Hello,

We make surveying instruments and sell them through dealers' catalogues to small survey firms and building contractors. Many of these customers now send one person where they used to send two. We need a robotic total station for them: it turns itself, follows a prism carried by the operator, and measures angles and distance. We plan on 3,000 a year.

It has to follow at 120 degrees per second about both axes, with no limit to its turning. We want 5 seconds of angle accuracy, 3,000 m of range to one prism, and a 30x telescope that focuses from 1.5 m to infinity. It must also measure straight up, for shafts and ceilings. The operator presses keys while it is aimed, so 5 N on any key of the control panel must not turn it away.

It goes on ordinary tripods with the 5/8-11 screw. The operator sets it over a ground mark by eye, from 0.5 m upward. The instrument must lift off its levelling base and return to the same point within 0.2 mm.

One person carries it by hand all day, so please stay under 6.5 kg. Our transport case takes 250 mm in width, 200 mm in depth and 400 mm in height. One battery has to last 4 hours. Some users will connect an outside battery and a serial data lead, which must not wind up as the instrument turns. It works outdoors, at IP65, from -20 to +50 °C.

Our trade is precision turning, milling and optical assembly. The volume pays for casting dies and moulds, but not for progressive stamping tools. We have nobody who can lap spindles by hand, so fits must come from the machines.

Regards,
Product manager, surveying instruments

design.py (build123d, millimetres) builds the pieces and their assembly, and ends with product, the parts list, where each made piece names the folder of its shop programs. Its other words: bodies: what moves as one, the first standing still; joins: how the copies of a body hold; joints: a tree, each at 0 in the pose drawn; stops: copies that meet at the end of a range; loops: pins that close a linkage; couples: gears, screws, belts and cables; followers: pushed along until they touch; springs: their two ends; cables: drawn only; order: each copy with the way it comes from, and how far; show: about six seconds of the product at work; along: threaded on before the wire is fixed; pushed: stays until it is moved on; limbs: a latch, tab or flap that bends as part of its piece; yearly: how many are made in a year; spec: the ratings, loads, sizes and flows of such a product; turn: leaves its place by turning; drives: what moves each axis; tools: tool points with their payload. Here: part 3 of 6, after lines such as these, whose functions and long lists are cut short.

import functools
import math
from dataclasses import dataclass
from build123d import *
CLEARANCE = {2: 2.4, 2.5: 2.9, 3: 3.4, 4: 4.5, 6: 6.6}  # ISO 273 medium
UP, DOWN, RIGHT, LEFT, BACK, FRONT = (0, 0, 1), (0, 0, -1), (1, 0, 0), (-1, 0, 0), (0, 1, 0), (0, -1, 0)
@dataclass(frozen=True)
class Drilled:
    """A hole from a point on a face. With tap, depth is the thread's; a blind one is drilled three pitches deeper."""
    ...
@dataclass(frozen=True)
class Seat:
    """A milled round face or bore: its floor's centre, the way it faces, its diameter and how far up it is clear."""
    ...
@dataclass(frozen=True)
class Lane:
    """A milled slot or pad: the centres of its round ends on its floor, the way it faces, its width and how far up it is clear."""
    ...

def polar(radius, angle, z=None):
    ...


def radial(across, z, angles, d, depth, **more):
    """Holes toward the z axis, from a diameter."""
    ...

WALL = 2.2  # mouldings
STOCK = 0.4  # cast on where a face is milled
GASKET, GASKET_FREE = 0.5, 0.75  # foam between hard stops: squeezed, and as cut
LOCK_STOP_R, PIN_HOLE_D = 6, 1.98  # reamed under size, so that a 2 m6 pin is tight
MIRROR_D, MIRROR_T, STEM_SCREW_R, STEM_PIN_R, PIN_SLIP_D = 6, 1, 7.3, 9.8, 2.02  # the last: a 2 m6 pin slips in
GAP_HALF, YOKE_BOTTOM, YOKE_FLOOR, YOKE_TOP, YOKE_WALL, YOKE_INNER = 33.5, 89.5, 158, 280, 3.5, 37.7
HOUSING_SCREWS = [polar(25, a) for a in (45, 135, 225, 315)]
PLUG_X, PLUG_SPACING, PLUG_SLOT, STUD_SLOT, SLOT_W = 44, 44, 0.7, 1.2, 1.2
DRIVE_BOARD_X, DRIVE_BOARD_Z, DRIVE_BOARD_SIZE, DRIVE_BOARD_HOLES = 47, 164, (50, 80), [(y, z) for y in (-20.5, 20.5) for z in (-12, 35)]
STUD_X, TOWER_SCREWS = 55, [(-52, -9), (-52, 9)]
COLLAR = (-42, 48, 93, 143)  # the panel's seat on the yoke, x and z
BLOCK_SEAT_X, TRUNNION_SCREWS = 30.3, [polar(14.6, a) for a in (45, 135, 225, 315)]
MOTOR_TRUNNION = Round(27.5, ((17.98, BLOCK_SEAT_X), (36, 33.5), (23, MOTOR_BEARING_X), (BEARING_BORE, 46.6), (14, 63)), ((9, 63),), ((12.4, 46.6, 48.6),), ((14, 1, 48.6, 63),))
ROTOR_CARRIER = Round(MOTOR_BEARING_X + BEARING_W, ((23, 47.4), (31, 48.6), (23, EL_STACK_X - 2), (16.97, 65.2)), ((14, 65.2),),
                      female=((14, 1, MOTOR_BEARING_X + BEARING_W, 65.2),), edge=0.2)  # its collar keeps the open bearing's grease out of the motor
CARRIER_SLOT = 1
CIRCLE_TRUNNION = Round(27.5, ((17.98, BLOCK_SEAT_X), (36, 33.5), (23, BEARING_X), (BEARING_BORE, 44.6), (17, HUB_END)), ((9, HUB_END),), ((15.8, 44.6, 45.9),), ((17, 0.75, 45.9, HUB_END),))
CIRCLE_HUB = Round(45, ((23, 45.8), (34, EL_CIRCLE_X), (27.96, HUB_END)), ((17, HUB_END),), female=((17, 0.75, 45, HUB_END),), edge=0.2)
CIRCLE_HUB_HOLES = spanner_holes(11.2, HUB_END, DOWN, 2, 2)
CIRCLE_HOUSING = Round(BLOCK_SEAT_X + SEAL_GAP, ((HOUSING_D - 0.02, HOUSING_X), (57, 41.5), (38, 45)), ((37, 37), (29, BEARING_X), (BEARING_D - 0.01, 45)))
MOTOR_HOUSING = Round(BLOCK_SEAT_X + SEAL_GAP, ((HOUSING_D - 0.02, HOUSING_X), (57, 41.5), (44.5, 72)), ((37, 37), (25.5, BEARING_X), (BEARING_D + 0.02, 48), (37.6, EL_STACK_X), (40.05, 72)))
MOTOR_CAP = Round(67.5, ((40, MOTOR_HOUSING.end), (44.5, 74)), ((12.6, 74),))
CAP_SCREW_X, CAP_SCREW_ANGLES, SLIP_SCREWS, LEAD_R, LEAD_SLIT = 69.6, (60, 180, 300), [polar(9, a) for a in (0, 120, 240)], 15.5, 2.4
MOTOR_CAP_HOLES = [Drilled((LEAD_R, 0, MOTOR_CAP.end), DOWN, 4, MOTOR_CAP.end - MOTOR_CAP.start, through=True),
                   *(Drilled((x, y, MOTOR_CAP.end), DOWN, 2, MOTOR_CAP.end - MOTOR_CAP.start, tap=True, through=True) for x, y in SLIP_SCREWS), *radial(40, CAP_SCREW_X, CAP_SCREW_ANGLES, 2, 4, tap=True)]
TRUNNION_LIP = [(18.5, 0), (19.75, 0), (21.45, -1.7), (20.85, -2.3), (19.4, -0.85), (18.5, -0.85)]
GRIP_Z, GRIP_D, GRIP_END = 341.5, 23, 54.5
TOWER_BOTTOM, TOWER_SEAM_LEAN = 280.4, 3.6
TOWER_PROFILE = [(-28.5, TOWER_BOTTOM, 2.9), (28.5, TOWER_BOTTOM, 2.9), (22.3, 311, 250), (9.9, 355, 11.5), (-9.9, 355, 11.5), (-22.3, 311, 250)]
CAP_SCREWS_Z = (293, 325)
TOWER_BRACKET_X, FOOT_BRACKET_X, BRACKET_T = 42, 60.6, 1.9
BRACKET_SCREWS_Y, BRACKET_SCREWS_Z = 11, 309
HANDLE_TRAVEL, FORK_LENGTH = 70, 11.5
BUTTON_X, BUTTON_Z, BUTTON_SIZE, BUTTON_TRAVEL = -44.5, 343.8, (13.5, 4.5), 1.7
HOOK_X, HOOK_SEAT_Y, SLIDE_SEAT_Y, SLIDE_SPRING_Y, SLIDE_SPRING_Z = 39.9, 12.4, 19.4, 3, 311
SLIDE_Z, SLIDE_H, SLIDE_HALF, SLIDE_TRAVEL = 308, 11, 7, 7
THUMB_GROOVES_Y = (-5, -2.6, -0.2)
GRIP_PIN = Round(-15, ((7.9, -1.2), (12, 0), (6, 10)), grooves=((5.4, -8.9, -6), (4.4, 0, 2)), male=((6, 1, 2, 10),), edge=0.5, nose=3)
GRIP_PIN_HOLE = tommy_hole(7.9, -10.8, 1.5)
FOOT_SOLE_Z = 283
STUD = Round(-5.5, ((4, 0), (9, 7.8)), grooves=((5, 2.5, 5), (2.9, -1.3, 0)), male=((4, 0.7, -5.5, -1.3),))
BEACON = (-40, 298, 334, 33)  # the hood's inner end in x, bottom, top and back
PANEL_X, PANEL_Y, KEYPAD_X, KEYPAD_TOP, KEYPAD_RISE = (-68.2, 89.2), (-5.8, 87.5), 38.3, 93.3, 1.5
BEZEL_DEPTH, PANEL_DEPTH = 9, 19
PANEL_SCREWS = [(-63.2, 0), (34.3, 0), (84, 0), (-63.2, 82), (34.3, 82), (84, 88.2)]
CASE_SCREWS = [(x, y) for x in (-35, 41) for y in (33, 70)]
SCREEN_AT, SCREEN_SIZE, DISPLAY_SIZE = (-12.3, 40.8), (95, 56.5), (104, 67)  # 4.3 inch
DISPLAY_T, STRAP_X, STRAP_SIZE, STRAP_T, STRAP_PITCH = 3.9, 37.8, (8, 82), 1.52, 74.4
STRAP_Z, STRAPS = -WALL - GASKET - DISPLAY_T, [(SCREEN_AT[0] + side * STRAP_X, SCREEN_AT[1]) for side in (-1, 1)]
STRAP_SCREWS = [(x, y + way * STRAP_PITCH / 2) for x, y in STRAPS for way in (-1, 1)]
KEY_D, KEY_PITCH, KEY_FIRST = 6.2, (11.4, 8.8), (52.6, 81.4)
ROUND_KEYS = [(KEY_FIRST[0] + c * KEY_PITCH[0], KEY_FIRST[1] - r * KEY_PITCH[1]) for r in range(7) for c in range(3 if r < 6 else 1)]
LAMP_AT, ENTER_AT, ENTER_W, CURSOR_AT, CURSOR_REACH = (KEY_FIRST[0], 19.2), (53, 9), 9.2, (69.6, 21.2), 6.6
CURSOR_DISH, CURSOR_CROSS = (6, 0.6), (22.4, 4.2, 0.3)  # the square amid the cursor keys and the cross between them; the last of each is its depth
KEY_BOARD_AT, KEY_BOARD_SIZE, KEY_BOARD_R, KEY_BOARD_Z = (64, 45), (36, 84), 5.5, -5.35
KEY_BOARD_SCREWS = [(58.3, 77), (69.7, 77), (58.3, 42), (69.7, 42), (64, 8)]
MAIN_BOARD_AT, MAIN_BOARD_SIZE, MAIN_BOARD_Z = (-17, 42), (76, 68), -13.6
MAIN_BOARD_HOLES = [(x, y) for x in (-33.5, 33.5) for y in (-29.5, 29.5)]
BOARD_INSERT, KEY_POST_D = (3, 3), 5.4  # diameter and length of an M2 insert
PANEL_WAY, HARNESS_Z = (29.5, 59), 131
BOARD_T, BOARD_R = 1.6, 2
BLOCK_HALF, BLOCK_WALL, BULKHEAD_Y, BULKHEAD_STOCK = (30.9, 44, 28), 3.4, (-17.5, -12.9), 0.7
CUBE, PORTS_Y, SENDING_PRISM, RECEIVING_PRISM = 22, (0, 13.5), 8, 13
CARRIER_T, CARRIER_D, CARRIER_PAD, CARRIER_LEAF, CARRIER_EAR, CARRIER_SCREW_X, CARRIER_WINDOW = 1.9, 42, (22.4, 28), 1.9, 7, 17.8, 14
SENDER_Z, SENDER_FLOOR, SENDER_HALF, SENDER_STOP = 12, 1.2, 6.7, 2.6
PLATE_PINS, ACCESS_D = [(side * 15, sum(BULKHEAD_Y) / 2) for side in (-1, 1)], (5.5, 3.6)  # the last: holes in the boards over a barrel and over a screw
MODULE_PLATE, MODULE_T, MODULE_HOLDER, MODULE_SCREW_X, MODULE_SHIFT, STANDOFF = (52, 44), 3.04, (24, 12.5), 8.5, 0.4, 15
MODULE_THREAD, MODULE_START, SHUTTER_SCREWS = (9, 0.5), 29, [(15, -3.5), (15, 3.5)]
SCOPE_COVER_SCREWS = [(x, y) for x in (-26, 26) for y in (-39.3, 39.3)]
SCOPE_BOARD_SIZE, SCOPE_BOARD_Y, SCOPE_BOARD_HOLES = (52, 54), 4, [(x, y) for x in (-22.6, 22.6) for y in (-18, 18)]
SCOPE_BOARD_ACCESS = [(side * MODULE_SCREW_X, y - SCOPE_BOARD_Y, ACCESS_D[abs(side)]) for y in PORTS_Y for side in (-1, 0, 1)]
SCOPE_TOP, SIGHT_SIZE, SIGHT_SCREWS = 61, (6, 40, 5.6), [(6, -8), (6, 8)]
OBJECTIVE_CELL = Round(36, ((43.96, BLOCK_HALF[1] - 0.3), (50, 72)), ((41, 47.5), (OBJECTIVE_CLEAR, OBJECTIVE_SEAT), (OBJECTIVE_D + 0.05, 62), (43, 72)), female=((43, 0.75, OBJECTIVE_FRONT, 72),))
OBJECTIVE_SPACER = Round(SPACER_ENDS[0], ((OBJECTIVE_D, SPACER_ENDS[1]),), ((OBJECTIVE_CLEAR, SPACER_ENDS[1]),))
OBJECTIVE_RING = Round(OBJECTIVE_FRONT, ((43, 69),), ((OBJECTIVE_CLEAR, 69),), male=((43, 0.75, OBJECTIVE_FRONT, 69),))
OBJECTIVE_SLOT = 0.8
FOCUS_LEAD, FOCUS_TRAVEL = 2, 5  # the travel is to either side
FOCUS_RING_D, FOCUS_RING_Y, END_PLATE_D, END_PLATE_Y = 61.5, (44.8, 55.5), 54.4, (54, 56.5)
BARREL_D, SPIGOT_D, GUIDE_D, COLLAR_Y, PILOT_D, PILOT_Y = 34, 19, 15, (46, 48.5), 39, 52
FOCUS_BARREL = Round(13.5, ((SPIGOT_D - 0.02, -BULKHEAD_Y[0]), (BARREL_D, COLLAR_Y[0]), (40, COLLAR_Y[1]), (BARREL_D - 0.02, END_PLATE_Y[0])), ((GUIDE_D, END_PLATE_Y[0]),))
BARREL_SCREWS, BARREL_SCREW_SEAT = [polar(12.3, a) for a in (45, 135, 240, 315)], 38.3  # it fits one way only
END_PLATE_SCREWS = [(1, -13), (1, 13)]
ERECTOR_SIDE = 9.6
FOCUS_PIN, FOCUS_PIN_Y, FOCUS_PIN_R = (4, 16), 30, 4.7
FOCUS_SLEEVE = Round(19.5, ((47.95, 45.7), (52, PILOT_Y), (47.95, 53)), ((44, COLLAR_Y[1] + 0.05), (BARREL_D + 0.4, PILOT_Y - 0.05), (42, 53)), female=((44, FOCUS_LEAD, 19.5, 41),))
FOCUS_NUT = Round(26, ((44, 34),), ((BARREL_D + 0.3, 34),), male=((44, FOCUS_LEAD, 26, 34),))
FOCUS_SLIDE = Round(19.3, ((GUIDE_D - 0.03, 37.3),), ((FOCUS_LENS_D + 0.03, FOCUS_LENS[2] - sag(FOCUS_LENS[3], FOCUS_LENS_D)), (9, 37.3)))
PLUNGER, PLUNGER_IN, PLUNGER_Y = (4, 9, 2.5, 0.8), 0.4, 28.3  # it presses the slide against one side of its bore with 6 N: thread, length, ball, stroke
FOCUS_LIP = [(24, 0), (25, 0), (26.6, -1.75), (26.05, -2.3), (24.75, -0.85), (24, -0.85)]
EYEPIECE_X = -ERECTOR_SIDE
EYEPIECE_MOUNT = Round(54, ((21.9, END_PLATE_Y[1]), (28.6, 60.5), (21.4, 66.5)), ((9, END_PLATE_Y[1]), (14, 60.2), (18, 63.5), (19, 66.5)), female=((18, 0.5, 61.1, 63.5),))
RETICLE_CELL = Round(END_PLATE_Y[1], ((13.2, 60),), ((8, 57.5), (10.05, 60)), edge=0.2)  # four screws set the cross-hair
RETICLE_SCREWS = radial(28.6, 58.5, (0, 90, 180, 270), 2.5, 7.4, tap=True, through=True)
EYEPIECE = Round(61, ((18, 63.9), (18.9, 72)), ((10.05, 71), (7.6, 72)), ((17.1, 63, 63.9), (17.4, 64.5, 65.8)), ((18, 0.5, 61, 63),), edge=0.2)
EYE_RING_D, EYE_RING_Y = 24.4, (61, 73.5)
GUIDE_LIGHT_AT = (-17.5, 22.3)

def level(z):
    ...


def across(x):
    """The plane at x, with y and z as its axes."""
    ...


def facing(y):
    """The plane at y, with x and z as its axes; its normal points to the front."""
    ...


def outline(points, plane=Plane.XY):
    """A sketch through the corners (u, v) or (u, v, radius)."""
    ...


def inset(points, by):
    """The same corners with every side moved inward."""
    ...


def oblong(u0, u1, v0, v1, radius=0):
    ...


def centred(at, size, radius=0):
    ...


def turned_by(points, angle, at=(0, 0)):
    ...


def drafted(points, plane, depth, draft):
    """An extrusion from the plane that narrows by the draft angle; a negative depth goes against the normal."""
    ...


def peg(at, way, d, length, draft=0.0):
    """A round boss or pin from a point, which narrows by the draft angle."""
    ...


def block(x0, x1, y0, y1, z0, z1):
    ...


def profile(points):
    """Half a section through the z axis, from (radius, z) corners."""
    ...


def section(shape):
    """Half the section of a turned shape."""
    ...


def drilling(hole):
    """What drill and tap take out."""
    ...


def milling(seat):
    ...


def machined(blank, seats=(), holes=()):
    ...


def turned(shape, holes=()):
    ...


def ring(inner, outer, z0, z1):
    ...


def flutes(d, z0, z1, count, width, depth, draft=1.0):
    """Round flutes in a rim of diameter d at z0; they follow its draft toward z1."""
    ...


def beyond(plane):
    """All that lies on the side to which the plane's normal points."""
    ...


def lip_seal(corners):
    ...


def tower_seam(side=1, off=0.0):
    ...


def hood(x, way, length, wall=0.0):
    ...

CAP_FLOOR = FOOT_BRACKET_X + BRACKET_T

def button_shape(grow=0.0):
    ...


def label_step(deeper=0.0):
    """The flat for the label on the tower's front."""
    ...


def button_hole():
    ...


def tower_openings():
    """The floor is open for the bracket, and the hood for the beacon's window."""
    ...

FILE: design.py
def make_tower():
    inner = -GAP_HALF - WALL
    with BuildPart() as room:
        add(drafted(inset(TOWER_PROFILE, WALL), across(-66), 66 + inner, 0.6))
        add(hood(-66, 1, 66 + BEACON[0] - WALL, WALL))
        add(label_step(WALL * 0.8), mode=Mode.SUBTRACT)
    with BuildPart() as tower:
        add(drafted(TOWER_PROFILE, across(-66), 66 - GAP_HALF, 0.6))
        fillet(tower.faces().sort_by(Axis.X)[-1].edges(), 2.2)
        add(hood(-66, 1, 66 + BEACON[0]))
        add(label_step(), mode=Mode.SUBTRACT)
        brow = drafted(button_shape(2.4), facing(-11), 3.6, 8) & block(-60, -34.8, -20, 0, BUTTON_Z, 360)
        add(brow)
        add(room.part, mode=Mode.SUBTRACT)
        for y in (-BRACKET_SCREWS_Y, BRACKET_SCREWS_Y):
            add(peg((inner + 0.5, y, BRACKET_SCREWS_Z), LEFT, 6.4, TOWER_BRACKET_X + inner + 0.5, 1))
        add(peg((inner + 0.5, 0, GRIP_Z), LEFT, 12, HOOK_X + inner + 0.4, 1))  # bush for the grip's pin
        for rail in (oblong(-9, 15, 329.6, 331.35), oblong(-9.6, 9.6, 348.05, 349.6)):  # rails of the hook
            add(drafted(rail, across(inner + 0.5), -TOWER_BRACKET_X - inner - 0.5, 0.5))
        add(drafted(oblong(HOOK_SEAT_Y, 14.6, 330, 336), across(inner + 0.5), -TOWER_BRACKET_X - inner - 0.5, 0))  # seat of its spring
        add([block(inner + 0.5, -TOWER_BRACKET_X, *span) for span in ((-14.5, -9.7, 330, 335), (6.6 + BUTTON_TRAVEL, 12.2, 338, 342))])  # its stops
        add(beyond(tower_seam(-1, -0.1)), mode=Mode.SUBTRACT)
        add([peg((inner + 0.5, 0, z), LEFT, 6.6, CAP_FLOOR + inner + 0.5, 0.6) for z in CAP_SCREWS_Z])
        add([peg((-TOWER_BRACKET_X, y, BRACKET_SCREWS_Z), RIGHT, 2.4, 6.7, 0.5) for y in (-BRACKET_SCREWS_Y, BRACKET_SCREWS_Y)], mode=Mode.SUBTRACT)
        add([peg((-CAP_FLOOR, 0, z), RIGHT, 2.5, 22, 0.5) for z in CAP_SCREWS_Z], mode=Mode.SUBTRACT)
        add([peg((-30, 0, GRIP_Z), LEFT, 8.1, 15), peg((-30, 0, GRIP_Z), LEFT, 12.4, 4.6)], mode=Mode.SUBTRACT)
        add(tower_openings(), mode=Mode.SUBTRACT)
        add(button_hole(), mode=Mode.SUBTRACT)
    return tower.part


FOOT_FLANK = [(GAP_HALF, 275), (36.6, 295.6, 6), (55.4, 301.4, 7), (GRIP_END, 329, 60), (GRIP_END, 360), (75, 360), (75, 275)]
FOOT_WALL_X = 57.8
FOOT_SCREWS = [(-17.6, 296), (17.6, 296)]


def slide_window():
    return drafted(oblong(-SLIDE_HALF - 0.1, SLIDE_HALF + SLIDE_TRAVEL + 0.1, SLIDE_Z - SLIDE_H / 2 + 1.9, SLIDE_Z + SLIDE_H / 2 + 0.1), across(FOOT_WALL_X + 0.5), -6, -0.6)


def stud_way():
    """The handle slides off over the stud's head."""
    return drafted(oblong(-7, 7, TOWER_BOTTOM - 4, YOKE_TOP + STUD.end + 2.5), across(70), -39, 3)


def make_handle_foot():
    with BuildPart() as room:
        add(drafted(inset(TOWER_PROFILE, WALL), across(66), -33, 0.6))
        extrude(outline([(36, 270), (38.6, 293.8, 4), (FOOT_WALL_X, 299.7, 9), (FOOT_WALL_X, 316), (GRIP_END + 2.4, 329), (GRIP_END + 2.4, 360), (75, 360), (75, 270)], facing(40)), 80, mode=Mode.INTERSECT)
    with BuildPart() as foot:
        add(drafted(TOWER_PROFILE, across(66), -33, 0.6))
        extrude(outline(FOOT_FLANK, facing(40)), 80, mode=Mode.INTERSECT)
        fillet([e for e in foot.edges() if e.bounding_box().max.X < 60], 2.2)
        add(room.part, mode=Mode.SUBTRACT)
        add(peg((GRIP_END + 1, 0, GRIP_Z), RIGHT, 11.4, FOOT_BRACKET_X - GRIP_END - 1, 1))
        for y, z in FOOT_SCREWS:
            add(peg((37, y, z), RIGHT, 6.4, FOOT_BRACKET_X - 37, 0.6) & beyond(Plane((45, 0, 297), z_dir=(0.3, 0, -1))))
        add(block(FOOT_WALL_X - 0.5, FOOT_BRACKET_X, SLIDE_SEAT_Y, 21.2, 308, 313))  # seat of the slide's spring
        add(beyond(tower_seam(1, -0.1)), mode=Mode.SUBTRACT)
        add([peg((FOOT_BRACKET_X, y, z), LEFT, 2.4, 8.6, 0.5) for y, z in FOOT_SCREWS], mode=Mode.SUBTRACT)
        add(peg((50, 0, GRIP_Z), RIGHT, CLEARANCE[6], 15), mode=Mode.SUBTRACT)
        add(stud_way(), mode=Mode.SUBTRACT)
        add(slide_window(), mode=Mode.SUBTRACT)
    return foot.part


def grip_section():
    """Ribbed outside, three voids and a screw port."""
    with BuildSketch() as face:
        Circle(GRIP_D / 2)
        with Locations([polar(GRIP_D / 2 + 0.75, a) for a in (*range(-45, 46, 18), *range(135, 226, 18))]):
            Circle(1.2, mode=Mode.SUBTRACT)
        with BuildSketch(mode=Mode.SUBTRACT) as voids:
            Circle(GRIP_D / 2 - 2.2)
            Circle(4.8, mode=Mode.SUBTRACT)
            with PolarLocations(7, 3, 90):
                Rectangle(8, 1.8, mode=Mode.SUBTRACT)
            fillet(voids.vertices(), 0.8)
        Circle(2.5, mode=Mode.SUBTRACT)
    return face.sketch


GRIP_START = -GAP_HALF + 0.2
GRIP_HOLES = [Drilled((x, 0, 0), way, 6, 13, tap=True, through=True) for x, way in ((GRIP_START, RIGHT), (GRIP_END, LEFT))]
GRIP_NOTCH_X, GRIP_NOTCH = 44.5, (2.4, 0.7)

def make_grip():
    with BuildPart() as grip:
        extrude(across(GRIP_START) * grip_section(), GRIP_END - GRIP_START, dir=RIGHT)
        add([drilling(hole) for hole in GRIP_HOLES], mode=Mode.SUBTRACT)
        add(block(GRIP_NOTCH_X - GRIP_NOTCH[0] / 2, GRIP_NOTCH_X + GRIP_NOTCH[0] / 2, -8, 8, -GRIP_D, GRIP_NOTCH[1] - GRIP_D / 2), mode=Mode.SUBTRACT)
    return grip.part


def make_grip_pin():
    return turned(GRIP_PIN, [GRIP_PIN_HOLE])


def make_handle_stud():
    with BuildPart() as stud:
        revolve(section(STUD), Axis.Z)
        add(block(-SLOT_W / 2, SLOT_W / 2, -5, 5, STUD.end - STUD_SLOT, 9), mode=Mode.SUBTRACT)
    return stud.part


def angle_bracket(x, way, sole_z, sole, upright):
    """A plate bent at a right angle: its upright's inner face stands at x, its sole runs from there along way."""
    t, r = BRACKET_T, BRACKET_T
    side = [(x + way * 40, sole_z), (x - way * t, sole_z, r + t), (x - way * t, 360), (x, 360), (x, sole_z + t, r), (x + way * 40, sole_z + t)]
    with BuildPart() as bracket:
        extrude(outline(side, facing(30)), 60)
        extrude(outline(upright, across(x - 50)), 100, mode=Mode.INTERSECT)
        extrude(outline(sole, level(270)), 100, mode=Mode.INTERSECT)
    return bracket.part


def tapering(sole_half, waist, waist_z):
    """A bracket's upright, seen along x."""
    half = [(sole_half, 270), (sole_half, 288.5), (waist, 291.5, 2), (waist, waist_z, 3), (7, 333, 4), (7, 348.5, 4)]
    return [*half, *((-p[0], *p[1:]) for p in half[::-1])]


TOWER_UPRIGHT, FOOT_UPRIGHT = tapering(14, 15, 314), tapering(13, 21.2, 300)
TOWER_SOLE_END, FOOT_SOLE_END = -56.5, 48.4


def make_tower_bracket():
    with BuildPart() as bracket:
        add(angle_bracket(-TOWER_BRACKET_X - BRACKET_T, -1, YOKE_TOP, oblong(TOWER_SOLE_END, -30, -25, 25), TOWER_UPRIGHT))
        add([peg((x, y, 270), UP, CLEARANCE[4], 15) for x, y in TOWER_SCREWS], mode=Mode.SUBTRACT)
        add([peg((-38, y, z), LEFT, d, 8) for y, z, d in tower_bracket_holes()], mode=Mode.SUBTRACT)
    return bracket.part


def tower_bracket_holes():
    return [(0, GRIP_Z, 8.2), *((0, z, 7.2) for z in CAP_SCREWS_Z), *((y, BRACKET_SCREWS_Z, 3.2) for y in (-BRACKET_SCREWS_Y, BRACKET_SCREWS_Y))]


def stud_fork():
    with BuildSketch() as slot:
        with Locations((STUD_X - FORK_LENGTH / 2, 0)):
            SlotCenterToCenter(FORK_LENGTH, 5.2)
    return slot.sketch


FOOT_BRACKET_TAPS = [Drilled((CAP_FLOOR, 0, z), LEFT, 2, BRACKET_T, tap=True, through=True) for z in CAP_SCREWS_Z]


def foot_bracket_holes():
    return [(0, GRIP_Z, CLEARANCE[6]), *((y, z, 3.2) for y, z in FOOT_SCREWS)]


def make_foot_bracket():
    with BuildPart() as bracket:
        add(angle_bracket(FOOT_BRACKET_X, -1, FOOT_SOLE_Z, oblong(FOOT_SOLE_END, 70, -25, 25), FOOT_UPRIGHT))
        extrude(level(280) * stud_fork(), 6, dir=UP, mode=Mode.SUBTRACT)
        add([peg((58, y, z), RIGHT, d, 8) for y, z, d in foot_bracket_holes()], mode=Mode.SUBTRACT)
        add([drilling(hole) for hole in FOOT_BRACKET_TAPS], mode=Mode.SUBTRACT)
    return bracket.part


def spring_channel():
    """Milled through the slide's flange; its corners stay clear of the spring."""
    return Solid.extrude(outline(oblong(SLIDE_SPRING_Y, 14, SLIDE_SPRING_Z - 1.8, SLIDE_SPRING_Z + 1.8, 0.5), across(FOOT_WALL_X - 0.1)), (3.2, 0, 0))


def make_handle_slide():
    """Thumb pad, flange and the toe that stands behind the stud, milled in one piece."""
    low, high, back = SLIDE_Z - SLIDE_H / 2 + 2, SLIDE_Z + SLIDE_H / 2, FOOT_BRACKET_X - 0.15
    body = [(53.4, low, 0.8), (FOOT_WALL_X + 0.1, low), (FOOT_WALL_X + 0.1, 297, 2), (55, 294, 2), (46.5, 292.5, 1), (46.5, 289), (back - 2.2, 289), (back - 2.2, 295.5, 1.5), (back, 297.5), (back, high + 2.5), (FOOT_WALL_X + 0.1, high + 2.5), (FOOT_WALL_X + 0.1, high), (53.8, high, 0.8)]
    with BuildPart() as slide:
        add(Solid.extrude(outline(body, facing(SLIDE_HALF)), (0, -2 * SLIDE_HALF, 0)))
        add(block(46.7, STUD_X - 4.7, -1.8, SLIDE_HALF, FOOT_SOLE_Z + BRACKET_T + 0.2, 290))
        add(block(FOOT_WALL_X + 0.1, back, SLIDE_HALF - 1, SLIDE_HALF + 5, SLIDE_SPRING_Z - 2.8, SLIDE_SPRING_Z + 2.8))  # cheeks of the spring
        add([milling(Lane((54.2, y, 303), (54.2, y, 315), LEFT, 1.4, 2)) for y in THUMB_GROOVES_Y], mode=Mode.SUBTRACT)
        add(spring_channel(), mode=Mode.SUBTRACT)
    return slide.part


HOOK = [(-12.6, BUTTON_Z - 1.2), (-9.6, BUTTON_Z - 1.2), (-9.6, 331.4), (6.5, 331.4), (6.5, 348, 2), (-8.2, 348, 1), (-8.2, BUTTON_Z + 1.2), (-12.6, BUTTON_Z + 1.2)]


def make_grip_hook():
    with BuildPart() as hook:
        extrude(outline(HOOK), BRACKET_T)
        with Locations((-BUTTON_TRAVEL, GRIP_Z)):
            Hole(4.5)
    return hook.part


HOOK_SPRING, SLIDE_SPRING = ((-40.4, 6.5, 333.2), HOOK_SEAT_Y - 6.5), ((59.2, SLIDE_SPRING_Y, SLIDE_SPRING_Z), SLIDE_SEAT_Y - SLIDE_SPRING_Y)  # start and fitted length
SPRING_WIRE, HOOK_SPRING_D, SLIDE_SPRING_D = 0.3, 3, 2.6


def make_hook_spring():
    return ring(HOOK_SPRING_D - 2 * SPRING_WIRE, HOOK_SPRING_D, 0, HOOK_SPRING[1])


def make_slide_spring():
    return ring(SLIDE_SPRING_D - 2 * SPRING_WIRE, SLIDE_SPRING_D, 0, SLIDE_SPRING[1])


def make_release_button():
    with BuildPart() as button:
        add(drafted(button_shape(), facing(-9.6), 5.4, 0.6))
        fillet(button.faces().sort_by(Axis.Y)[0].edges(), 0.6)
        add(block(-HOOK_X + 0.05, -HOOK_X - BRACKET_T - 0.05, -12.6, -9, BUTTON_Z - 1.3, BUTTON_Z + 1.3), mode=Mode.SUBTRACT)
        add(block(-43.2, -49.4, -12.6, -9, BUTTON_Z - 1, BUTTON_Z + 1), mode=Mode.SUBTRACT)
    return button.part


# ---------------------------------------------------------------- control panel
PANEL_SHAPE = [(PANEL_X[0], PANEL_Y[0], 3.5), (PANEL_X[1], PANEL_Y[0], 3.5), (PANEL_X[1], KEYPAD_TOP, 3.5), (KEYPAD_X, KEYPAD_TOP, 2.8), (KEYPAD_X, PANEL_Y[1], 0.5), (PANEL_X[0], PANEL_Y[1], 3.5)]
KEYPAD_SHAPE = oblong(KEYPAD_X + 0.3, PANEL_X[1] - 0.3, PANEL_Y[0] + 0.3, KEYPAD_TOP - 0.3, 3)
MAT_TOP, MAT_T, MAT_BOTTOM = KEYPAD_RISE - WALL, 0.8, KEY_BOARD_Z + BOARD_T - 0.4  # the board squeezes the rim
BEZEL_RIM = GASKET - BEZEL_DEPTH


def key_shapes(grow=0.0):
    """The corners of the enter key and of the four cursor keys."""
    arrow = [(CURSOR_REACH - 2.4, -2.3, 0.8), (CURSOR_REACH + 2.7, -5.6, 1), (CURSOR_REACH + 2.7, 5.6, 1), (CURSOR_REACH - 2.4, 2.3, 0.8)]
    return [inset(shape, -grow) for shape in (centred(ENTER_AT, (ENTER_W, ENTER_W), 2.4), *(turned_by(arrow, a, CURSOR_AT) for a in (0, 90, 180, 270)))]


def make_bezel():
    with BuildPart() as bezel:
        add(drafted(PANEL_SHAPE, level(BEZEL_RIM), -BEZEL_RIM, 1.5))
        chamfer(bezel.faces().sort_by(Axis.Z)[-1].edges(), 0.45)
        add(drafted(KEYPAD_SHAPE, level(-1), 1 + KEYPAD_RISE, 22))
        with BuildPart(mode=Mode.SUBTRACT):
            add(drafted(inset(PANEL_SHAPE, WALL), level(-BEZEL_DEPTH - 1), BEZEL_DEPTH + 1 - WALL, 1.5))
            add(drafted(oblong(45.4, 82.6, 2, 87.4, 2), level(-3), 3 + MAT_TOP, 3))
            add([peg((x, y, 0), DOWN, 8.4, BEZEL_DEPTH, 0.6) for x, y in PANEL_SCREWS], mode=Mode.SUBTRACT)
        add([peg((x, y, -BEZEL_DEPTH), UP, 4.8, 1) for x, y in PANEL_SCREWS])  # stops beside the gasket
        add([peg((x, y, MAT_TOP + 0.3), DOWN, KEY_POST_D, MAT_TOP + 0.3 - KEY_BOARD_Z - BOARD_T) for x, y in KEY_BOARD_SCREWS])
        add([peg((x, y, KEY_BOARD_Z + BOARD_T), UP, BOARD_INSERT[0], BOARD_INSERT[1] + 0.5) for x, y in KEY_BOARD_SCREWS], mode=Mode.SUBTRACT)
        frame = centred(SCREEN_AT, (DISPLAY_SIZE[0] + 0.4, DISPLAY_SIZE[1] + 0.4), 0.5)
        add(drafted(inset(frame, -1.3), level(-WALL + 0.3), -2.8, 1).cut(drafted(frame, level(-WALL + 0.4), -3, -1)))
        add([peg((x, y, -WALL + 0.3), DOWN, KEY_POST_D + 0.2, 0.3 - WALL - STRAP_Z, 1) for x, y in STRAP_SCREWS])
        add([peg((x, y, STRAP_Z), UP, BOARD_INSERT[0], BOARD_INSERT[1] + 0.8) for x, y in STRAP_SCREWS], mode=Mode.SUBTRACT)
        add(drafted(centred(SCREEN_AT, SCREEN_SIZE, 0.8), level(-WALL - 0.1), 3, -22), mode=Mode.SUBTRACT)
        (side, deep), (length, width, shallow) = CURSOR_DISH, CURSOR_CROSS
        add(drafted(centred(CURSOR_AT, (side, side), 1), level(KEYPAD_RISE - deep), 1, -15), mode=Mode.SUBTRACT)
        add([drafted(turned_by(oblong(5.2, length / 2, -width / 2, width / 2, width / 2 - 0.3), a, CURSOR_AT), level(KEYPAD_RISE - shallow), 1, -10) for a in range(45, 360, 90)], mode=Mode.SUBTRACT)
        add([peg((x, y, -2.8), UP, 5, 5, -1) for x, y in PANEL_SCREWS], mode=Mode.SUBTRACT)
        add([peg((x, y, -10), UP, CLEARANCE[2.5], 8, -0.5) for x, y in PANEL_SCREWS], mode=Mode.SUBTRACT)
        add([peg((x, y, MAT_TOP), UP, KEY_D + 0.4, 4) for x, y in ROUND_KEYS] + [peg((*LAMP_AT, MAT_TOP), UP, 2.6, 4)], mode=Mode.SUBTRACT)
        add([drafted(shape, level(MAT_TOP), 4, -1) for shape in key_shapes(0.2)], mode=Mode.SUBTRACT)
    return bezel.part


def make_key_mat():
    with BuildPart() as mat:
        add(drafted(centred(KEY_BOARD_AT, KEY_BOARD_SIZE, KEY_BOARD_R), level(MAT_BOTTOM), MAT_TOP - MAT_BOTTOM, 1))
        add(drafted(inset(centred(KEY_BOARD_AT, KEY_BOARD_SIZE, KEY_BOARD_R), 1.3), level(MAT_BOTTOM), MAT_TOP - MAT_T - MAT_BOTTOM, 1), mode=Mode.SUBTRACT)
        cap = Solid.revolve(profile([(0, MAT_TOP - 0.1), (KEY_D / 2, MAT_TOP - 0.1), (KEY_D / 2 - 0.1, 3, 0.7), (0, 3)]), 360, Axis.Z)
        add([cap.moved(Location(at)) for at in ROUND_KEYS] + [peg((*LAMP_AT, MAT_TOP - 0.1), UP, 2.4, KEYPAD_RISE - MAT_TOP + 0.1)])
        add([drafted(shape, level(MAT_TOP - 0.1), 3.7, 2) for shape in key_shapes()])
        add([peg((x, y, -5), UP, KEY_POST_D - 0.1, 6) for x, y in KEY_BOARD_SCREWS], mode=Mode.SUBTRACT)
    return mat.part


def make_panel_case():
    floor = -PANEL_DEPTH + WALL
    with BuildPart() as case:
        loft([outline(inset(PANEL_SHAPE, by), level(z)) for by, z in ((0, -BEZEL_DEPTH), (0.2, -15.8), (2.4, -PANEL_DEPTH))], ruled=True)
        loft([outline(inset(PANEL_SHAPE, WALL + by), level(z)) for by, z in ((0, -BEZEL_DEPTH), (0.2, -15.1), (1.4, floor))], ruled=True, mode=Mode.SUBTRACT)
        add([peg((x, y, floor - 0.5), UP, 7, -BEZEL_DEPTH - floor + 0.5, 0.6) for x, y in PANEL_SCREWS])
        for x, y in PANEL_SCREWS:  # tied to the walls
            left, right = (3.9 if abs(x - edge) < 6 else 2.7 for edge in PANEL_X)
            add(drafted(oblong(x - left, x + right, y, y + (4.3 if y > 40 else -4.6), 1), level(floor - 0.3), -BEZEL_DEPTH - floor + 0.3, 0.6))
        add([peg((x, y, -BEZEL_DEPTH), DOWN, 3.5, 4.2) for x, y in PANEL_SCREWS], mode=Mode.SUBTRACT)  # for the inserts
        add([peg((x, y, -BEZEL_DEPTH), DOWN, 2.9, 7.6, 1) for x, y in PANEL_SCREWS], mode=Mode.SUBTRACT)
        posts = [(MAIN_BOARD_AT[0] + x, MAIN_BOARD_AT[1] + y) for x, y in MAIN_BOARD_HOLES]
        add([peg((x, y, floor - 0.5), UP, 6.2, MAIN_BOARD_Z - floor + 0.5, 1) for x, y in posts])
        add([peg((x, y, MAIN_BOARD_Z), DOWN, BOARD_INSERT[0], BOARD_INSERT[1] + 0.5) for x, y in posts], mode=Mode.SUBTRACT)
        add([peg((x, y, -PANEL_DEPTH - GASKET), UP, 5.4, 1) for x, y in CASE_SCREWS])  # stops beside the gasket
        add([peg((x, y, -20), UP, CLEARANCE[3], 4) for x, y in CASE_SCREWS] + [peg((*PANEL_WAY, -20), UP, 15, 4)], mode=Mode.SUBTRACT)
    return case.part


def panel_gasket():
    low, high = CASE_SCREWS[0][1] - 6.5, CASE_SCREWS[1][1] + 6.5
    with BuildSketch() as gasket:
        add(outline(oblong(COLLAR[0] + 0.5, COLLAR[1] - 0.5, low - 0.5, high + 0.5, 5)))
        add(outline(oblong(COLLAR[0] + 4, COLLAR[1] - 4, low + 3, high - 3, 2)), mode=Mode.SUBTRACT)
    return gasket.sketch


def make_panel_gasket():
    with BuildPart() as gasket:
        extrude(panel_gasket(), GASKET_FREE, dir=UP)
    return gasket.part


def bezel_gasket():
    with BuildSketch() as gasket:
        add(outline(inset(PANEL_SHAPE, 0.3)))
        add(outline(inset(PANEL_SHAPE, WALL + 0.3)), mode=Mode.SUBTRACT)
        with Locations(PANEL_SCREWS):
            Circle(4.4)
            Circle(2.5, mode=Mode.SUBTRACT)
    return gasket.sketch


def make_bezel_gasket():
    with BuildPart() as gasket:
        extrude(bezel_gasket(), GASKET_FREE, dir=UP)
    return gasket.part


def make_screen_tape():
    """Adhesive foam between the bezel and the screen."""
    with BuildPart() as tape:
        with BuildSketch():
            add(outline(centred(SCREEN_AT, DISPLAY_SIZE, 1)))
            add(outline(inset(centred(SCREEN_AT, SCREEN_SIZE, 0.8), -0.5)), mode=Mode.SUBTRACT)
        extrude(amount=GASKET_FREE)
    return tape.part


def screen_strap():
    with BuildSketch() as strap:
        add(outline(centred((0, 0), STRAP_SIZE, 3)))
        with Locations([(0, way * STRAP_PITCH / 2) for way in (-1, 1)]):
            Circle(CLEARANCE[2] / 2, mode=Mode.SUBTRACT)
    return strap.sketch


def make_screen_strap():
    with BuildPart() as strap:
        extrude(screen_strap(), STRAP_T, dir=UP)
    return strap.part


def circuit_board(size, holes, d, radius=BOARD_R, access=()):
    with BuildPart() as board:
        extrude(outline(centred((0, 0), size, radius)), BOARD_T)
        with Locations(holes):
            Hole(d / 2)
        for x, y, wide in access:
            with Locations((x, y)):
                Hole(wide / 2)
    return board.part


KEY_BOARD_HOLES = [(x - KEY_BOARD_AT[0], y - KEY_BOARD_AT[1]) for x, y in KEY_BOARD_SCREWS]


def make_key_board():
    return circuit_board(KEY_BOARD_SIZE, KEY_BOARD_HOLES, 2.4, KEY_BOARD_R)


def make_main_board():
    return circuit_board(MAIN_BOARD_SIZE, MAIN_BOARD_HOLES, 2.4)


def make_drive_board():
    return circuit_board(DRIVE_BOARD_SIZE, DRIVE_BOARD_HOLES, 2.7)


def make_distance_board():
    return circuit_board(SCOPE_BOARD_SIZE, SCOPE_BOARD_HOLES, 2.7, access=SCOPE_BOARD_ACCESS)


def make_tracker_board():
    return circuit_board(SCOPE_BOARD_SIZE, SCOPE_BOARD_HOLES, 2.7, access=SCOPE_BOARD_ACCESS)


# ---------------------------------------------------------------- telescope
def both_ways(points, depth, draft):
    """An extrusion up and down from the parting at z = 0."""
    return drafted(points, level(0), depth, draft).fuse(drafted(points, level(0), -depth, draft))


def block_cores():
    """The cored bores for the objective cell and the focus sleeve."""
    return [peg((0, 60, 0), FRONT, 43.2, 26, 1.5), peg((0, -60, 0), BACK, 47.8, 40.5, 1)]


@functools.cache
def block_casting():
    x, y, z = *BLOCK_HALF[:2], BLOCK_HALF[2] + STOCK
    with BuildPart() as casting:
        add(both_ways(centred((0, 0), (2 * x, 2 * y + 0.6), 5), z, 0.8))
        with BuildPart(mode=Mode.SUBTRACT):
            inner = x - BLOCK_WALL - 0.6
            fore = [(inner, 29, 1), (inner, y - BLOCK_WALL - 0.4, 2)]
            bay = [(24.4, BULKHEAD_Y[1] + BULKHEAD_STOCK, 2), (24.4, 26.5, 1), *fore]
            add(both_ways([*bay, *((-p[0], *p[1:]) for p in bay[::-1])], z + 1, -1))
            add(both_ways(oblong(-inner, inner, -y + BLOCK_WALL + 0.4, BULKHEAD_Y[0] - BULKHEAD_STOCK, 2), z + 1, -1))
        for u, v in SCOPE_COVER_SCREWS:
            add([peg((u, v, 0), way, 8.6, z, 1) for way in (UP, DOWN)])
        for u, v in SCOPE_BOARD_HOLES:
            add([peg((u, v + SCOPE_BOARD_Y, 0), way, 7, z, 1) for way in (UP, DOWN)])
        add(peg((0, y - 1, 0), FRONT, 50, 7.5, 0) & both_ways(oblong(-40, 40, y - 8.4, 50), z, 1))  # boss for the objective cell
        add(peg((0, -y + 1, 0), BACK, 53.5, 11) & both_ways(oblong(-40, 40, -50, -y + 11.5), z, 1))  # bearing of the focus sleeve
        add(block_cores(), mode=Mode.SUBTRACT)
    return casting.part


BLOCK_SEATS = [
    *(Seat((0, 0, way * BLOCK_HALF[2]), (0, 0, way), 110, STOCK + 0.1, cored=22) for way in (-1, 1)),
    *(Seat((side * BLOCK_SEAT_X, 0, 0), (side, 0, 0), 45, 1) for side in (-1, 1)),
    *(Seat((side * 23.5, 0, 0), (side, 0, 0), 18, 7.5, fit=True, through=True) for side in (-1, 1)),
    Seat((0, BLOCK_HALF[1] - 0.3, 0), BACK, 51, 1, cored=42),
    Seat((0, -BLOCK_HALF[1] + 0.3, 0), FRONT, 54.6, 1, cored=47),
    Seat((0, 34.5, 0), BACK, 44, 10, fit=True, through=True, cored=41.8),
    Seat((0, 17.5, 0), BACK, CARRIER_D + 0.4, 9, cored=37),  # the way past the front posts
    Seat((0, BULKHEAD_Y[1], 0), BACK, CARRIER_D + 0.2, 3),
    Seat((0, -19.5, 0), FRONT, 48, 25, fit=True, through=True, cored=46.4),
    Seat((0, BULKHEAD_Y[0], 0), FRONT, 41, 1),
    Seat((0, BULKHEAD_Y[1] + 0.5, 0), FRONT, SPIGOT_D, 5.5, fit=True, through=True),
]
SLEEVE_MOUTH = Seat((0, -BLOCK_HALF[1] + 0.8, 0), FRONT, 48, 0.5)  # a chamfer leads the focus sleeve in
PLATE_PIN_DEEP = 3.2
PLATE_PIN_HOLES = [Drilled((x, y, way * BLOCK_HALF[2]), (0, 0, -way), PIN_HOLE_D, PLATE_PIN_DEEP + 0.7, ream=True) for way in (1, -1) for x, y in PLATE_PINS]
BLOCK_HOLES = [
    *(Drilled((side * BLOCK_SEAT_X, y, z), (-side, 0, 0), 3, 6.2, tap=True, through=True) for side in (-1, 1) for y, z in TRUNNION_SCREWS),
    *(Drilled((x, y, way * BLOCK_HALF[2]), (0, 0, -way), 2.5, 6, tap=True) for way in (-1, 1) for x, y in SCOPE_COVER_SCREWS),
    *(Drilled((x, y + SCOPE_BOARD_Y, way * BLOCK_HALF[2]), (0, 0, -way), 2.5, 6, tap=True) for way in (-1, 1) for x, y in SCOPE_BOARD_HOLES),
    Drilled((GUIDE_LIGHT_AT[0], BLOCK_HALF[1], GUIDE_LIGHT_AT[1]), FRONT, 5, 4, through=True),
]
CARRIER_SCREWS = [(side * CARRIER_SCREW_X, 0) for side in (-1, 1)]
BULKHEAD_HOLES = [Drilled((x, BULKHEAD_Y[0], z), BACK, d, BULKHEAD_Y[1] - BULKHEAD_Y[0], tap=True, through=True) for d, spots in ((3, BARREL_SCREWS), (2.5, CARRIER_SCREWS)) for x, z in spots]


def make_telescope_block():
    with BuildPart() as piece:
        add(machined(block_casting(), BLOCK_SEATS, BLOCK_HOLES + BULKHEAD_HOLES + PLATE_PIN_HOLES))
        add(peg(Vector(SLEEVE_MOUTH.at) + Vector(0, 0.5, 0), FRONT, SLEEVE_MOUTH.d - 1, SLEEVE_MOUTH.height + 1, -45), mode=Mode.SUBTRACT)
    return piece.part


def prism_carrier():
    """The pad hangs on each ear by two leaves; the ears' round ends centre it in its seat."""
    (width, height), slit = CARRIER_PAD, 1.5
    with BuildSketch() as carrier:
        add(outline(centred((0, 0), (width + 2 * (slit + CARRIER_LEAF), height), 2)))
        Rectangle(CARRIER_D + 2, CARRIER_EAR)
        Circle(CARRIER_D / 2, mode=Mode.INTERSECT)
        with Locations([(side * (width + slit) / 2, 0) for side in (-1, 1)]):
            SlotOverall(height - 2 * CARRIER_LEAF - 0.4, slit, rotation=90, mode=Mode.SUBTRACT)
        Circle(CARRIER_WINDOW / 2, mode=Mode.SUBTRACT)
        with Locations(CARRIER_SCREWS):
            Circle(CLEARANCE[2.5] / 2, mode=Mode.SUBTRACT)
    return carrier.sketch


def make_prism_carrier():
    with BuildPart() as carrier:
        extrude(prism_carrier(), CARRIER_T, dir=UP)
    return carrier.part


def sender_room():
    """The prism's nest, and the notch for the shutter's blade."""
    half, floor, top = SENDING_PRISM / 2 + 0.1, SENDER_Z + SENDER_FLOOR, BLOCK_HALF[2]
    notch = drafted(oblong(0, SENDER_HALF + 3, -2, 6), level(21.4), top - 21.4, -4)
    return drafted(oblong(-half, half, PORTS_Y[0] - half, PORTS_Y[1] + half), level(floor), top - floor, -1).fuse(notch)


SENDER_SCREWS = [(-x, y) for x, y in SHUTTER_SCREWS]


def make_sender_housing():
    top = BLOCK_HALF[2]
    with BuildPart() as housing:
        add(drafted(oblong(-SENDER_HALF, SENDER_HALF, PORTS_Y[0] - SENDER_HALF, PORTS_Y[1] + SENDER_HALF, 2), level(top), SENDER_Z - top, 1))
        add(drafted(oblong(-18.5, 1 - SENDER_HALF, -6.4, 6.4, 0.8), level(top), -WALL, 1))
        add([peg((x, y, top), DOWN, 5, 8.6, 1) for x, y in SENDER_SCREWS])
        add([peg((x, y, top), DOWN, 1.75, 7.2) for x, y in SENDER_SCREWS], mode=Mode.SUBTRACT)
        add(peg((-MODULE_SCREW_X, PORTS_Y[0], top), DOWN, 3.4, 1, 2), mode=Mode.SUBTRACT)  # clears a holder screw's tip
        add([sender_room(), peg((0, PORTS_Y[1], SENDER_Z), UP, SENDER_STOP, SENDER_FLOOR)], mode=Mode.SUBTRACT)
    return housing.part


MODULE_SCREWS = [(side * MODULE_SCREW_X, 0) for side in (-1, 1)]
MODULE_PLATE_HOLES = [*(Drilled((x, y, MODULE_T), DOWN, 2.5, MODULE_T, tap=True, through=True) for x, _ in MODULE_SCREWS for y in PORTS_Y),
                      *(Drilled((x, y + SCOPE_BOARD_Y, MODULE_T), DOWN, 2.7, MODULE_T, through=True) for x, y in SCOPE_BOARD_HOLES),
                      *(Drilled((side * x, y, MODULE_T), DOWN, CLEARANCE[2.5], MODULE_T, through=True) for side in (-1, 1) for x, y in SHUTTER_SCREWS),
                      Drilled((*PLATE_PINS[0], MODULE_T), DOWN, PIN_SLIP_D, MODULE_T, through=True, ream=True)]
MODULE_PLATE_SLOT = Lane(*((PLATE_PINS[1][0] + way * 0.5, PLATE_PINS[1][1], -0.2) for way in (-1, 1)), UP, PIN_SLIP_D, MODULE_T + 0.2)
MODULE_HOLDER_HOLES = [Drilled((0, 0, MODULE_T), DOWN, MODULE_THREAD[0], MODULE_T, tap=True, through=True, pitch=MODULE_THREAD[1]),
                       *(Drilled((x, y, MODULE_T), DOWN, 2.5 + 2 * MODULE_SHIFT, MODULE_T, through=True) for x, y in MODULE_SCREWS)]


def module_plate():
    with BuildSketch() as plate:
        add(outline(centred((0, SCOPE_BOARD_Y), MODULE_PLATE, 3)))
        with Locations([(0, y) for y in PORTS_Y]):
            Circle(MODULE_THREAD[0] / 2 + MODULE_SHIFT + 0.3, mode=Mode.SUBTRACT)
    return plate.sketch


def make_module_plate():
    with BuildPart() as plate:
        extrude(module_plate(), MODULE_T, dir=UP)
        add([milling(MODULE_PLATE_SLOT), *(drilling(hole) for hole in MODULE_PLATE_HOLES)], mode=Mode.SUBTRACT)
    return plate.part


def module_holder():
    return outline(centred((0, 0), MODULE_HOLDER, 2))


def make_module_holder():
    with BuildPart() as holder:
        extrude(module_holder(), MODULE_T, dir=UP)
        add([drilling(hole) for hole in MODULE_HOLDER_HOLES], mode=Mode.SUBTRACT)
    return holder.part


SCOPE_COVER_Z = BLOCK_HALF[2] + GASKET


def scope_dome(wall=0.0):
    side = lambda drop: inset([(-43.9, 20), (43.9, 20), (42.6, 55 - drop, 11), (22, SCOPE_TOP - drop, 12), (-22, SCOPE_TOP - drop, 12), (-42.6, 55 - drop, 11)], wall)
    with BuildPart() as dome:
        loft([outline(side(drop), across(x)) for x, drop in ((-35, 2.4), (-10, 0), (10, 0), (35, 2.4))], ruled=True)
        extrude(outline(inset([(-31, 10), (31, 10), (28.7, 70), (-28.7, 70)], wall), facing(50)), 100, mode=Mode.INTERSECT)
        fillet([e for e in dome.edges() if e.bounding_box().size.X < 5 and e.bounding_box().max.Z > 25 and abs(e.center().X) > 20], 4.2 - wall)
    return dome.part


def corner_well(x, y, z, grow=0.0):
    """The scoop at a cover's corner, in which its screw sits."""
    u, v, reach = math.copysign(1, x), math.copysign(1, y), 2.7 + grow
    return drafted(oblong(*sorted((x - u * reach, x + u * 12)), *sorted((y - v * reach, y + v * 12)), reach), level(z), 35, -1)


def make_telescope_cover():
    with BuildPart() as cover:
        add(scope_dome())
        add(scope_dome(2).cut(*(corner_well(x, y, SCOPE_COVER_Z - 1, 1.8) for x, y in SCOPE_COVER_SCREWS)), mode=Mode.SUBTRACT)
        add(beyond(level(SCOPE_COVER_Z).reverse()), mode=Mode.SUBTRACT)
        add([corner_well(x, y, SCOPE_COVER_Z + 3.5) for x, y in SCOPE_COVER_SCREWS], mode=Mode.SUBTRACT)
        add([peg((x, y, BLOCK_HALF[2]), UP, 4.7, 1) for x, y in SCOPE_COVER_SCREWS])  # stops beside the gasket
        add([peg((x, y, 20), UP, CLEARANCE[2.5], 15) for x, y in SCOPE_COVER_SCREWS], mode=Mode.SUBTRACT)
        add([peg((x, y, SCOPE_TOP - 1), DOWN, 4.6, 6.5, 1) for x, y in SIGHT_SCREWS])
        add([peg((x, y, SCOPE_TOP), DOWN, 1.75, 6) for x, y in SIGHT_SCREWS], mode=Mode.SUBTRACT)
    return cover.part


def scope_gasket():
    """It passes inside the four screws."""
    x, y = BLOCK_HALF[0] - 0.5, BLOCK_HALF[1] - 0.2
    around = lambda *corner: outline([(u * a, v * b, r) for u, v, turn in ((1, -1, -1), (1, 1, 1), (-1, 1, -1), (-1, -1, 1)) for a, b, r in corner[::turn]])
    with BuildSketch() as gasket:
        add(around((x, 36.8, 0.5), (23.5, 36.8, 2.5), (23.5, y, 0.5)))
        add(around((27.2, 33.6, 1), (20.3, 33.6, 1), (20.3, 40.6, 1)), mode=Mode.SUBTRACT)
    return gasket.sketch


def make_telescope_gasket():
    with BuildPart() as gasket:
        extrude(scope_gasket(), GASKET_FREE, dir=UP)
    return gasket.part


def sight_channel():
    """For the collimator rod."""
    return drafted(oblong(-1.9, 1.9, -SIGHT_SIZE[1] / 2 - 1, SIGHT_SIZE[1] / 2 + 1), level(0), 4.4, 1)


def make_sight():
    w, length, h = SIGHT_SIZE
    with BuildPart() as sight:
        add(drafted(centred((0, 0), (w, length), 0.6), level(0), h, 2))
        chamfer(sight.faces().sort_by(Axis.Z)[-1].edges(), 0.35)
        add(drafted(oblong(0, 9, -12, 12, 2), level(0), 1.2, 2))
        add(sight_channel(), mode=Mode.SUBTRACT)
        add([peg((x, y, 0), UP, 2.4, 2) for x, y in SIGHT_SCREWS], mode=Mode.SUBTRACT)
    return sight.part


def make_objective_cell():
    return turned(OBJECTIVE_CELL)


def make_objective_spacer():
    return turned(OBJECTIVE_SPACER)


def make_objective_ring():
    with BuildPart() as piece:
        revolve(section(OBJECTIVE_RING), Axis.Z)
        add(block(-SLOT_W / 2, SLOT_W / 2, -25, 25, OBJECTIVE_RING.end - OBJECTIVE_SLOT, 70), mode=Mode.SUBTRACT)
    return piece.part


def make_focus_sleeve():
    return turned(FOCUS_SLEEVE)


def erector_shape(grow=0.0):
    """The light enters on the axis and leaves one side's length to the left."""
    half = ERECTOR_SIDE / 2
    return inset([(u * half, v * half, 4) for u, v in ((-3, -1), (1, -1), (1, 1), (-1, 3), (-3, 1))], -grow)


ERECTOR_ROOM, ERECTOR_FLOOR = erector_shape(0.4), END_PLATE_Y[0] - ERECTOR_SIDE - 0.5
BARREL_HOLES = [*(Drilled((x, y, FOCUS_BARREL.end), DOWN, CLEARANCE[3], FOCUS_BARREL.end + BULKHEAD_Y[0], through=True) for x, y in BARREL_SCREWS),
                *(Drilled((x, y, FOCUS_BARREL.end), DOWN, 2, 4.5, tap=True) for x, y in END_PLATE_SCREWS)]
BARREL_WELLS = [Seat((x, y, BARREL_SCREW_SEAT), UP, 6, FOCUS_BARREL.end - BARREL_SCREW_SEAT) for x, y in BARREL_SCREWS]
BARREL_SLOT = Lane(*((0, GUIDE_D / 2 - 0.5, FOCUS_PIN_Y + way * (FOCUS_TRAVEL - 0.05)) for way in (-1, 1)), BACK, FOCUS_PIN[0] + 0.1, (BARREL_D - GUIDE_D) / 2 + 0.5)
PLUNGER_HOLES = radial(BARREL_D, PLUNGER_Y, [270], PLUNGER[0], (BARREL_D - GUIDE_D) / 2 + 0.3, tap=True, through=True)

NUT_PIN_HOLES = radial(FOCUS_NUT.outside[0][0], FOCUS_PIN_Y, [90], FOCUS_PIN[0] - 0.02, 5.2, through=True, ream=True)
SLIDE_PIN_HOLES = radial(FOCUS_SLIDE.outside[0][0], FOCUS_PIN_Y, [90], FOCUS_PIN[0] + 0.02, 3.6, through=True, ream=True)


def make_focus_barrel():
    with BuildPart() as barrel:
        add(machined(turned(FOCUS_BARREL), [*BARREL_WELLS, BARREL_SLOT], BARREL_HOLES + PLUNGER_HOLES))
        extrude(outline(ERECTOR_ROOM, level(ERECTOR_FLOOR)), FOCUS_BARREL.end - ERECTOR_FLOOR, dir=UP, mode=Mode.SUBTRACT)
    return barrel.part


def make_focus_nut():
    return turned(FOCUS_NUT, NUT_PIN_HOLES)


def make_focus_slide():
    return turned(FOCUS_SLIDE, SLIDE_PIN_HOLES)


def make_focus_seal():
    """A greased lip of 40 Shore A on each side of the sleeve's flange, bent 0.3. With both, the ring turns with 0.04 N m, 1.3 N at its rim; the thread locks itself."""
    return lip_seal(FOCUS_LIP)


def make_focus_ring():
    r, (y0, y1), (flange, step) = FOCUS_RING_D / 2, FOCUS_RING_Y, FOCUS_SLEEVE.outside[1]
    with BuildPart() as piece:
        revolve(profile([(flange / 2 + 0.12, y0), (r, y0), (r - 0.25, y1, 1.2), (END_PLATE_D / 2 + 0.4, y1), (END_PLATE_D / 2 + 0.3, step), (flange / 2 + 0.02, step)]), Axis.Z)
        add(flutes(FOCUS_RING_D, y0 + 1.5, y1, 36, 3, 0.6, 1.3), mode=Mode.SUBTRACT)
    return piece.part


def end_plate_casting():
    y0, y1, inner, outer = END_PLATE_Y[0] - STOCK, END_PLATE_Y[1], BARREL_D / 2 - STOCK, PILOT_D / 2 + STOCK
    with BuildPart() as plate:
        revolve(profile([(inner - 0.1, y0), (inner, PILOT_Y - STOCK), (outer, PILOT_Y - STOCK), (outer + 0.1, y0)]), Axis.Z)  # the pilot, which is open under the eyepiece
        add(block(-25, -12.5, -25, 25, 50, y0), mode=Mode.SUBTRACT)
        revolve(profile([(0, y0), (END_PLATE_D / 2, y0), (END_PLATE_D / 2 - 0.1, y1, 0.5), (0, y1)]), Axis.Z)
        for way in (-1, 1):  # two tabs
            add(drafted(centred((4.6, way * 23.6), (11.4, 5), 1), level(y1 - 0.5), 4.5, 4) & peg((0, 0, y0), UP, END_PLATE_D - 0.6, 10, 1))
        add([peg((EYEPIECE_X, 0, y0), UP, 22, 4), *(peg((x, z, y0), UP, CLEARANCE[2], 4) for x, z in END_PLATE_SCREWS)], mode=Mode.SUBTRACT)
        add([peg((x, z, y1 - 1.1), UP, 4.2, 3) for x, z in END_PLATE_SCREWS], mode=Mode.SUBTRACT)
    return plate.part


END_PLATE_SEATS = [Seat((0, 0, PILOT_Y), DOWN, PILOT_D + 2, STOCK + 0.1, cored=BARREL_D - 1), Seat((0, 0, END_PLATE_Y[0]), DOWN, BARREL_D, END_PLATE_Y[0] - PILOT_Y, fit=True)]


def make_end_plate():
    """Its inner face is milled all over: the barrel's seat inside the pilot, and the lip seal's track outside it."""
    with BuildPart() as plate:
        add(machined(end_plate_casting(), END_PLATE_SEATS))
        add(ring(PILOT_D, END_PLATE_D + 2, PILOT_Y, END_PLATE_Y[0]), mode=Mode.SUBTRACT)
    return plate.part


def make_eyepiece_mount():
    return turned(EYEPIECE_MOUNT, RETICLE_SCREWS)


def make_reticle_cell():
    return turned(RETICLE_CELL)


def make_eyepiece():
    return turned(EYEPIECE)


def make_eyepiece_ring():
    r, (y0, y1), (barrel, floor), step = EYE_RING_D / 2, EYE_RING_Y, EYEPIECE.outside[-1], EYEPIECE_MOUNT.end + 0.6
    with BuildPart() as piece:
        revolve(profile([(11, y0), (r + 0.2, y0), (r, y1, 0.6), (8.6, y1), (8.4, y1 - 0.3), (4.1, y1 - 0.5), (4.1, floor), (barrel / 2 + 0.03, floor), (barrel / 2 + 0.12, step), (10.9, step)]), Axis.Z)
        add(flutes(EYE_RING_D + 0.3, y0 + 6.5, y1, 12, 5, 0.45), mode=Mode.SUBTRACT)
    return piece.part


TRUNNION_HOLES = [Drilled((x, y, 33.5), DOWN, CLEARANCE[3], 3.2, through=True) for x, y in TRUNNION_SCREWS]
HOUSING_HOLES = [Drilled((x, y, 41.5), DOWN, CLEARANCE[2.5], 3, through=True) for x, y in HOUSING_SCREWS]


def make_motor_trunnion():
    return turned(MOTOR_TRUNNION, TRUNNION_HOLES)


def make_circle_trunnion():
    return turned(CIRCLE_TRUNNION, TRUNNION_HOLES)


MOTOR_HOUSING_HOLES = HOUSING_HOLES + radial(MOTOR_HOUSING.outside[-1][0], CAP_SCREW_X, CAP_SCREW_ANGLES, CLEARANCE[2], 2.4, through=True)


def make_motor_housing():
    return turned(MOTOR_HOUSING, MOTOR_HOUSING_HOLES)


def make_rotor_carrier():
    with BuildPart() as carrier:
        revolve(section(ROTOR_CARRIER), Axis.Z)
        add(block(-SLOT_W / 2, SLOT_W / 2, -10, 10, ROTOR_CARRIER.end - CARRIER_SLOT, 70), mode=Mode.SUBTRACT)
    return carrier.part


def make_circle_housing():
    return turned(CIRCLE_HOUSING, HOUSING_HOLES)


def make_motor_cap():
    with BuildPart() as piece:
        add(turned(MOTOR_CAP, MOTOR_CAP_HOLES))
        add(block(LEAD_R, 25, -LEAD_SLIT / 2, LEAD_SLIT / 2, MOTOR_CAP.start, MOTOR_CAP.end), mode=Mode.SUBTRACT)  # the motor's lead is laid in from the rim
    return piece.part


def make_circle_hub():
    return turned(CIRCLE_HUB, CIRCLE_HUB_HOLES)


def make_trunnion_seal():
    """A greased lip of 40 Shore A, bent 0.3 by the telescope block: 1 N, and 0.008 N m of drag."""
    return lip_seal(TRUNNION_LIP)


# ---------------------------------------------------------------- bought parts
def cap_screw(d, length):
    """ISO 4762."""
    head, key = {2: (3.8, 1.5), 2.5: (4.5, 2), 3: (5.5, 2.5), 4: (7, 3), 6: (10, 5)}[d]
    with BuildPart() as screw:
        revolve(profile([(0, -length), (0.38 * d, -length), (d / 2, 0.12 * d - length), (d / 2, 0), (head / 2, 0), (head / 2, 0.9 * d), (head / 2 - 0.09 * d, d), (0, d)]), Axis.Z)
        with BuildSketch(level(d)):
            RegularPolygon(key / 2, 6, major_radius=False)
        extrude(amount=-0.55 * d, mode=Mode.SUBTRACT)
    return screw.part


def pan_screw(d, length, pointed=False):
    """ISO 7045, or with a point a tapping screw."""
    head, high = {2: (4, 1.6), 2.2: (4.2, 1.8), 2.5: (5, 2.1), 2.9: (5.5, 2.4), 3: (5.6, 2.4)}[d]
    tip = [(0.1 * d, -length), (d / 2, 0.8 * d - length)] if pointed else [(0.38 * d, -length), (d / 2, 0.12 * d - length)]
    with BuildPart() as screw:
        revolve(profile([(0, -length), *tip, (d / 2, 0), (head / 2, 0), (head / 2, 0.45 * high), (0.3 * head, high), (0, high)]), Axis.Z)
        with Locations((0, 0, high)):
            with PolarLocations(0, 2, angular_range=180):
                Box(0.5 * head, 0.12 * head, 1.1 * high, mode=Mode.SUBTRACT)
    return screw.part


def set_screw(d, length):
    """ISO 4026."""
    with BuildPart() as screw:
        revolve(profile([(0, -length), (0.38 * d, -length), (d / 2, 0.12 * d - length), (d / 2, 0), (0, 0)]), Axis.Z)
        with BuildSketch():
            RegularPolygon(d / 4, 6, major_radius=False)
        extrude(amount=-0.65 * d, mode=Mode.SUBTRACT)
    return screw.part
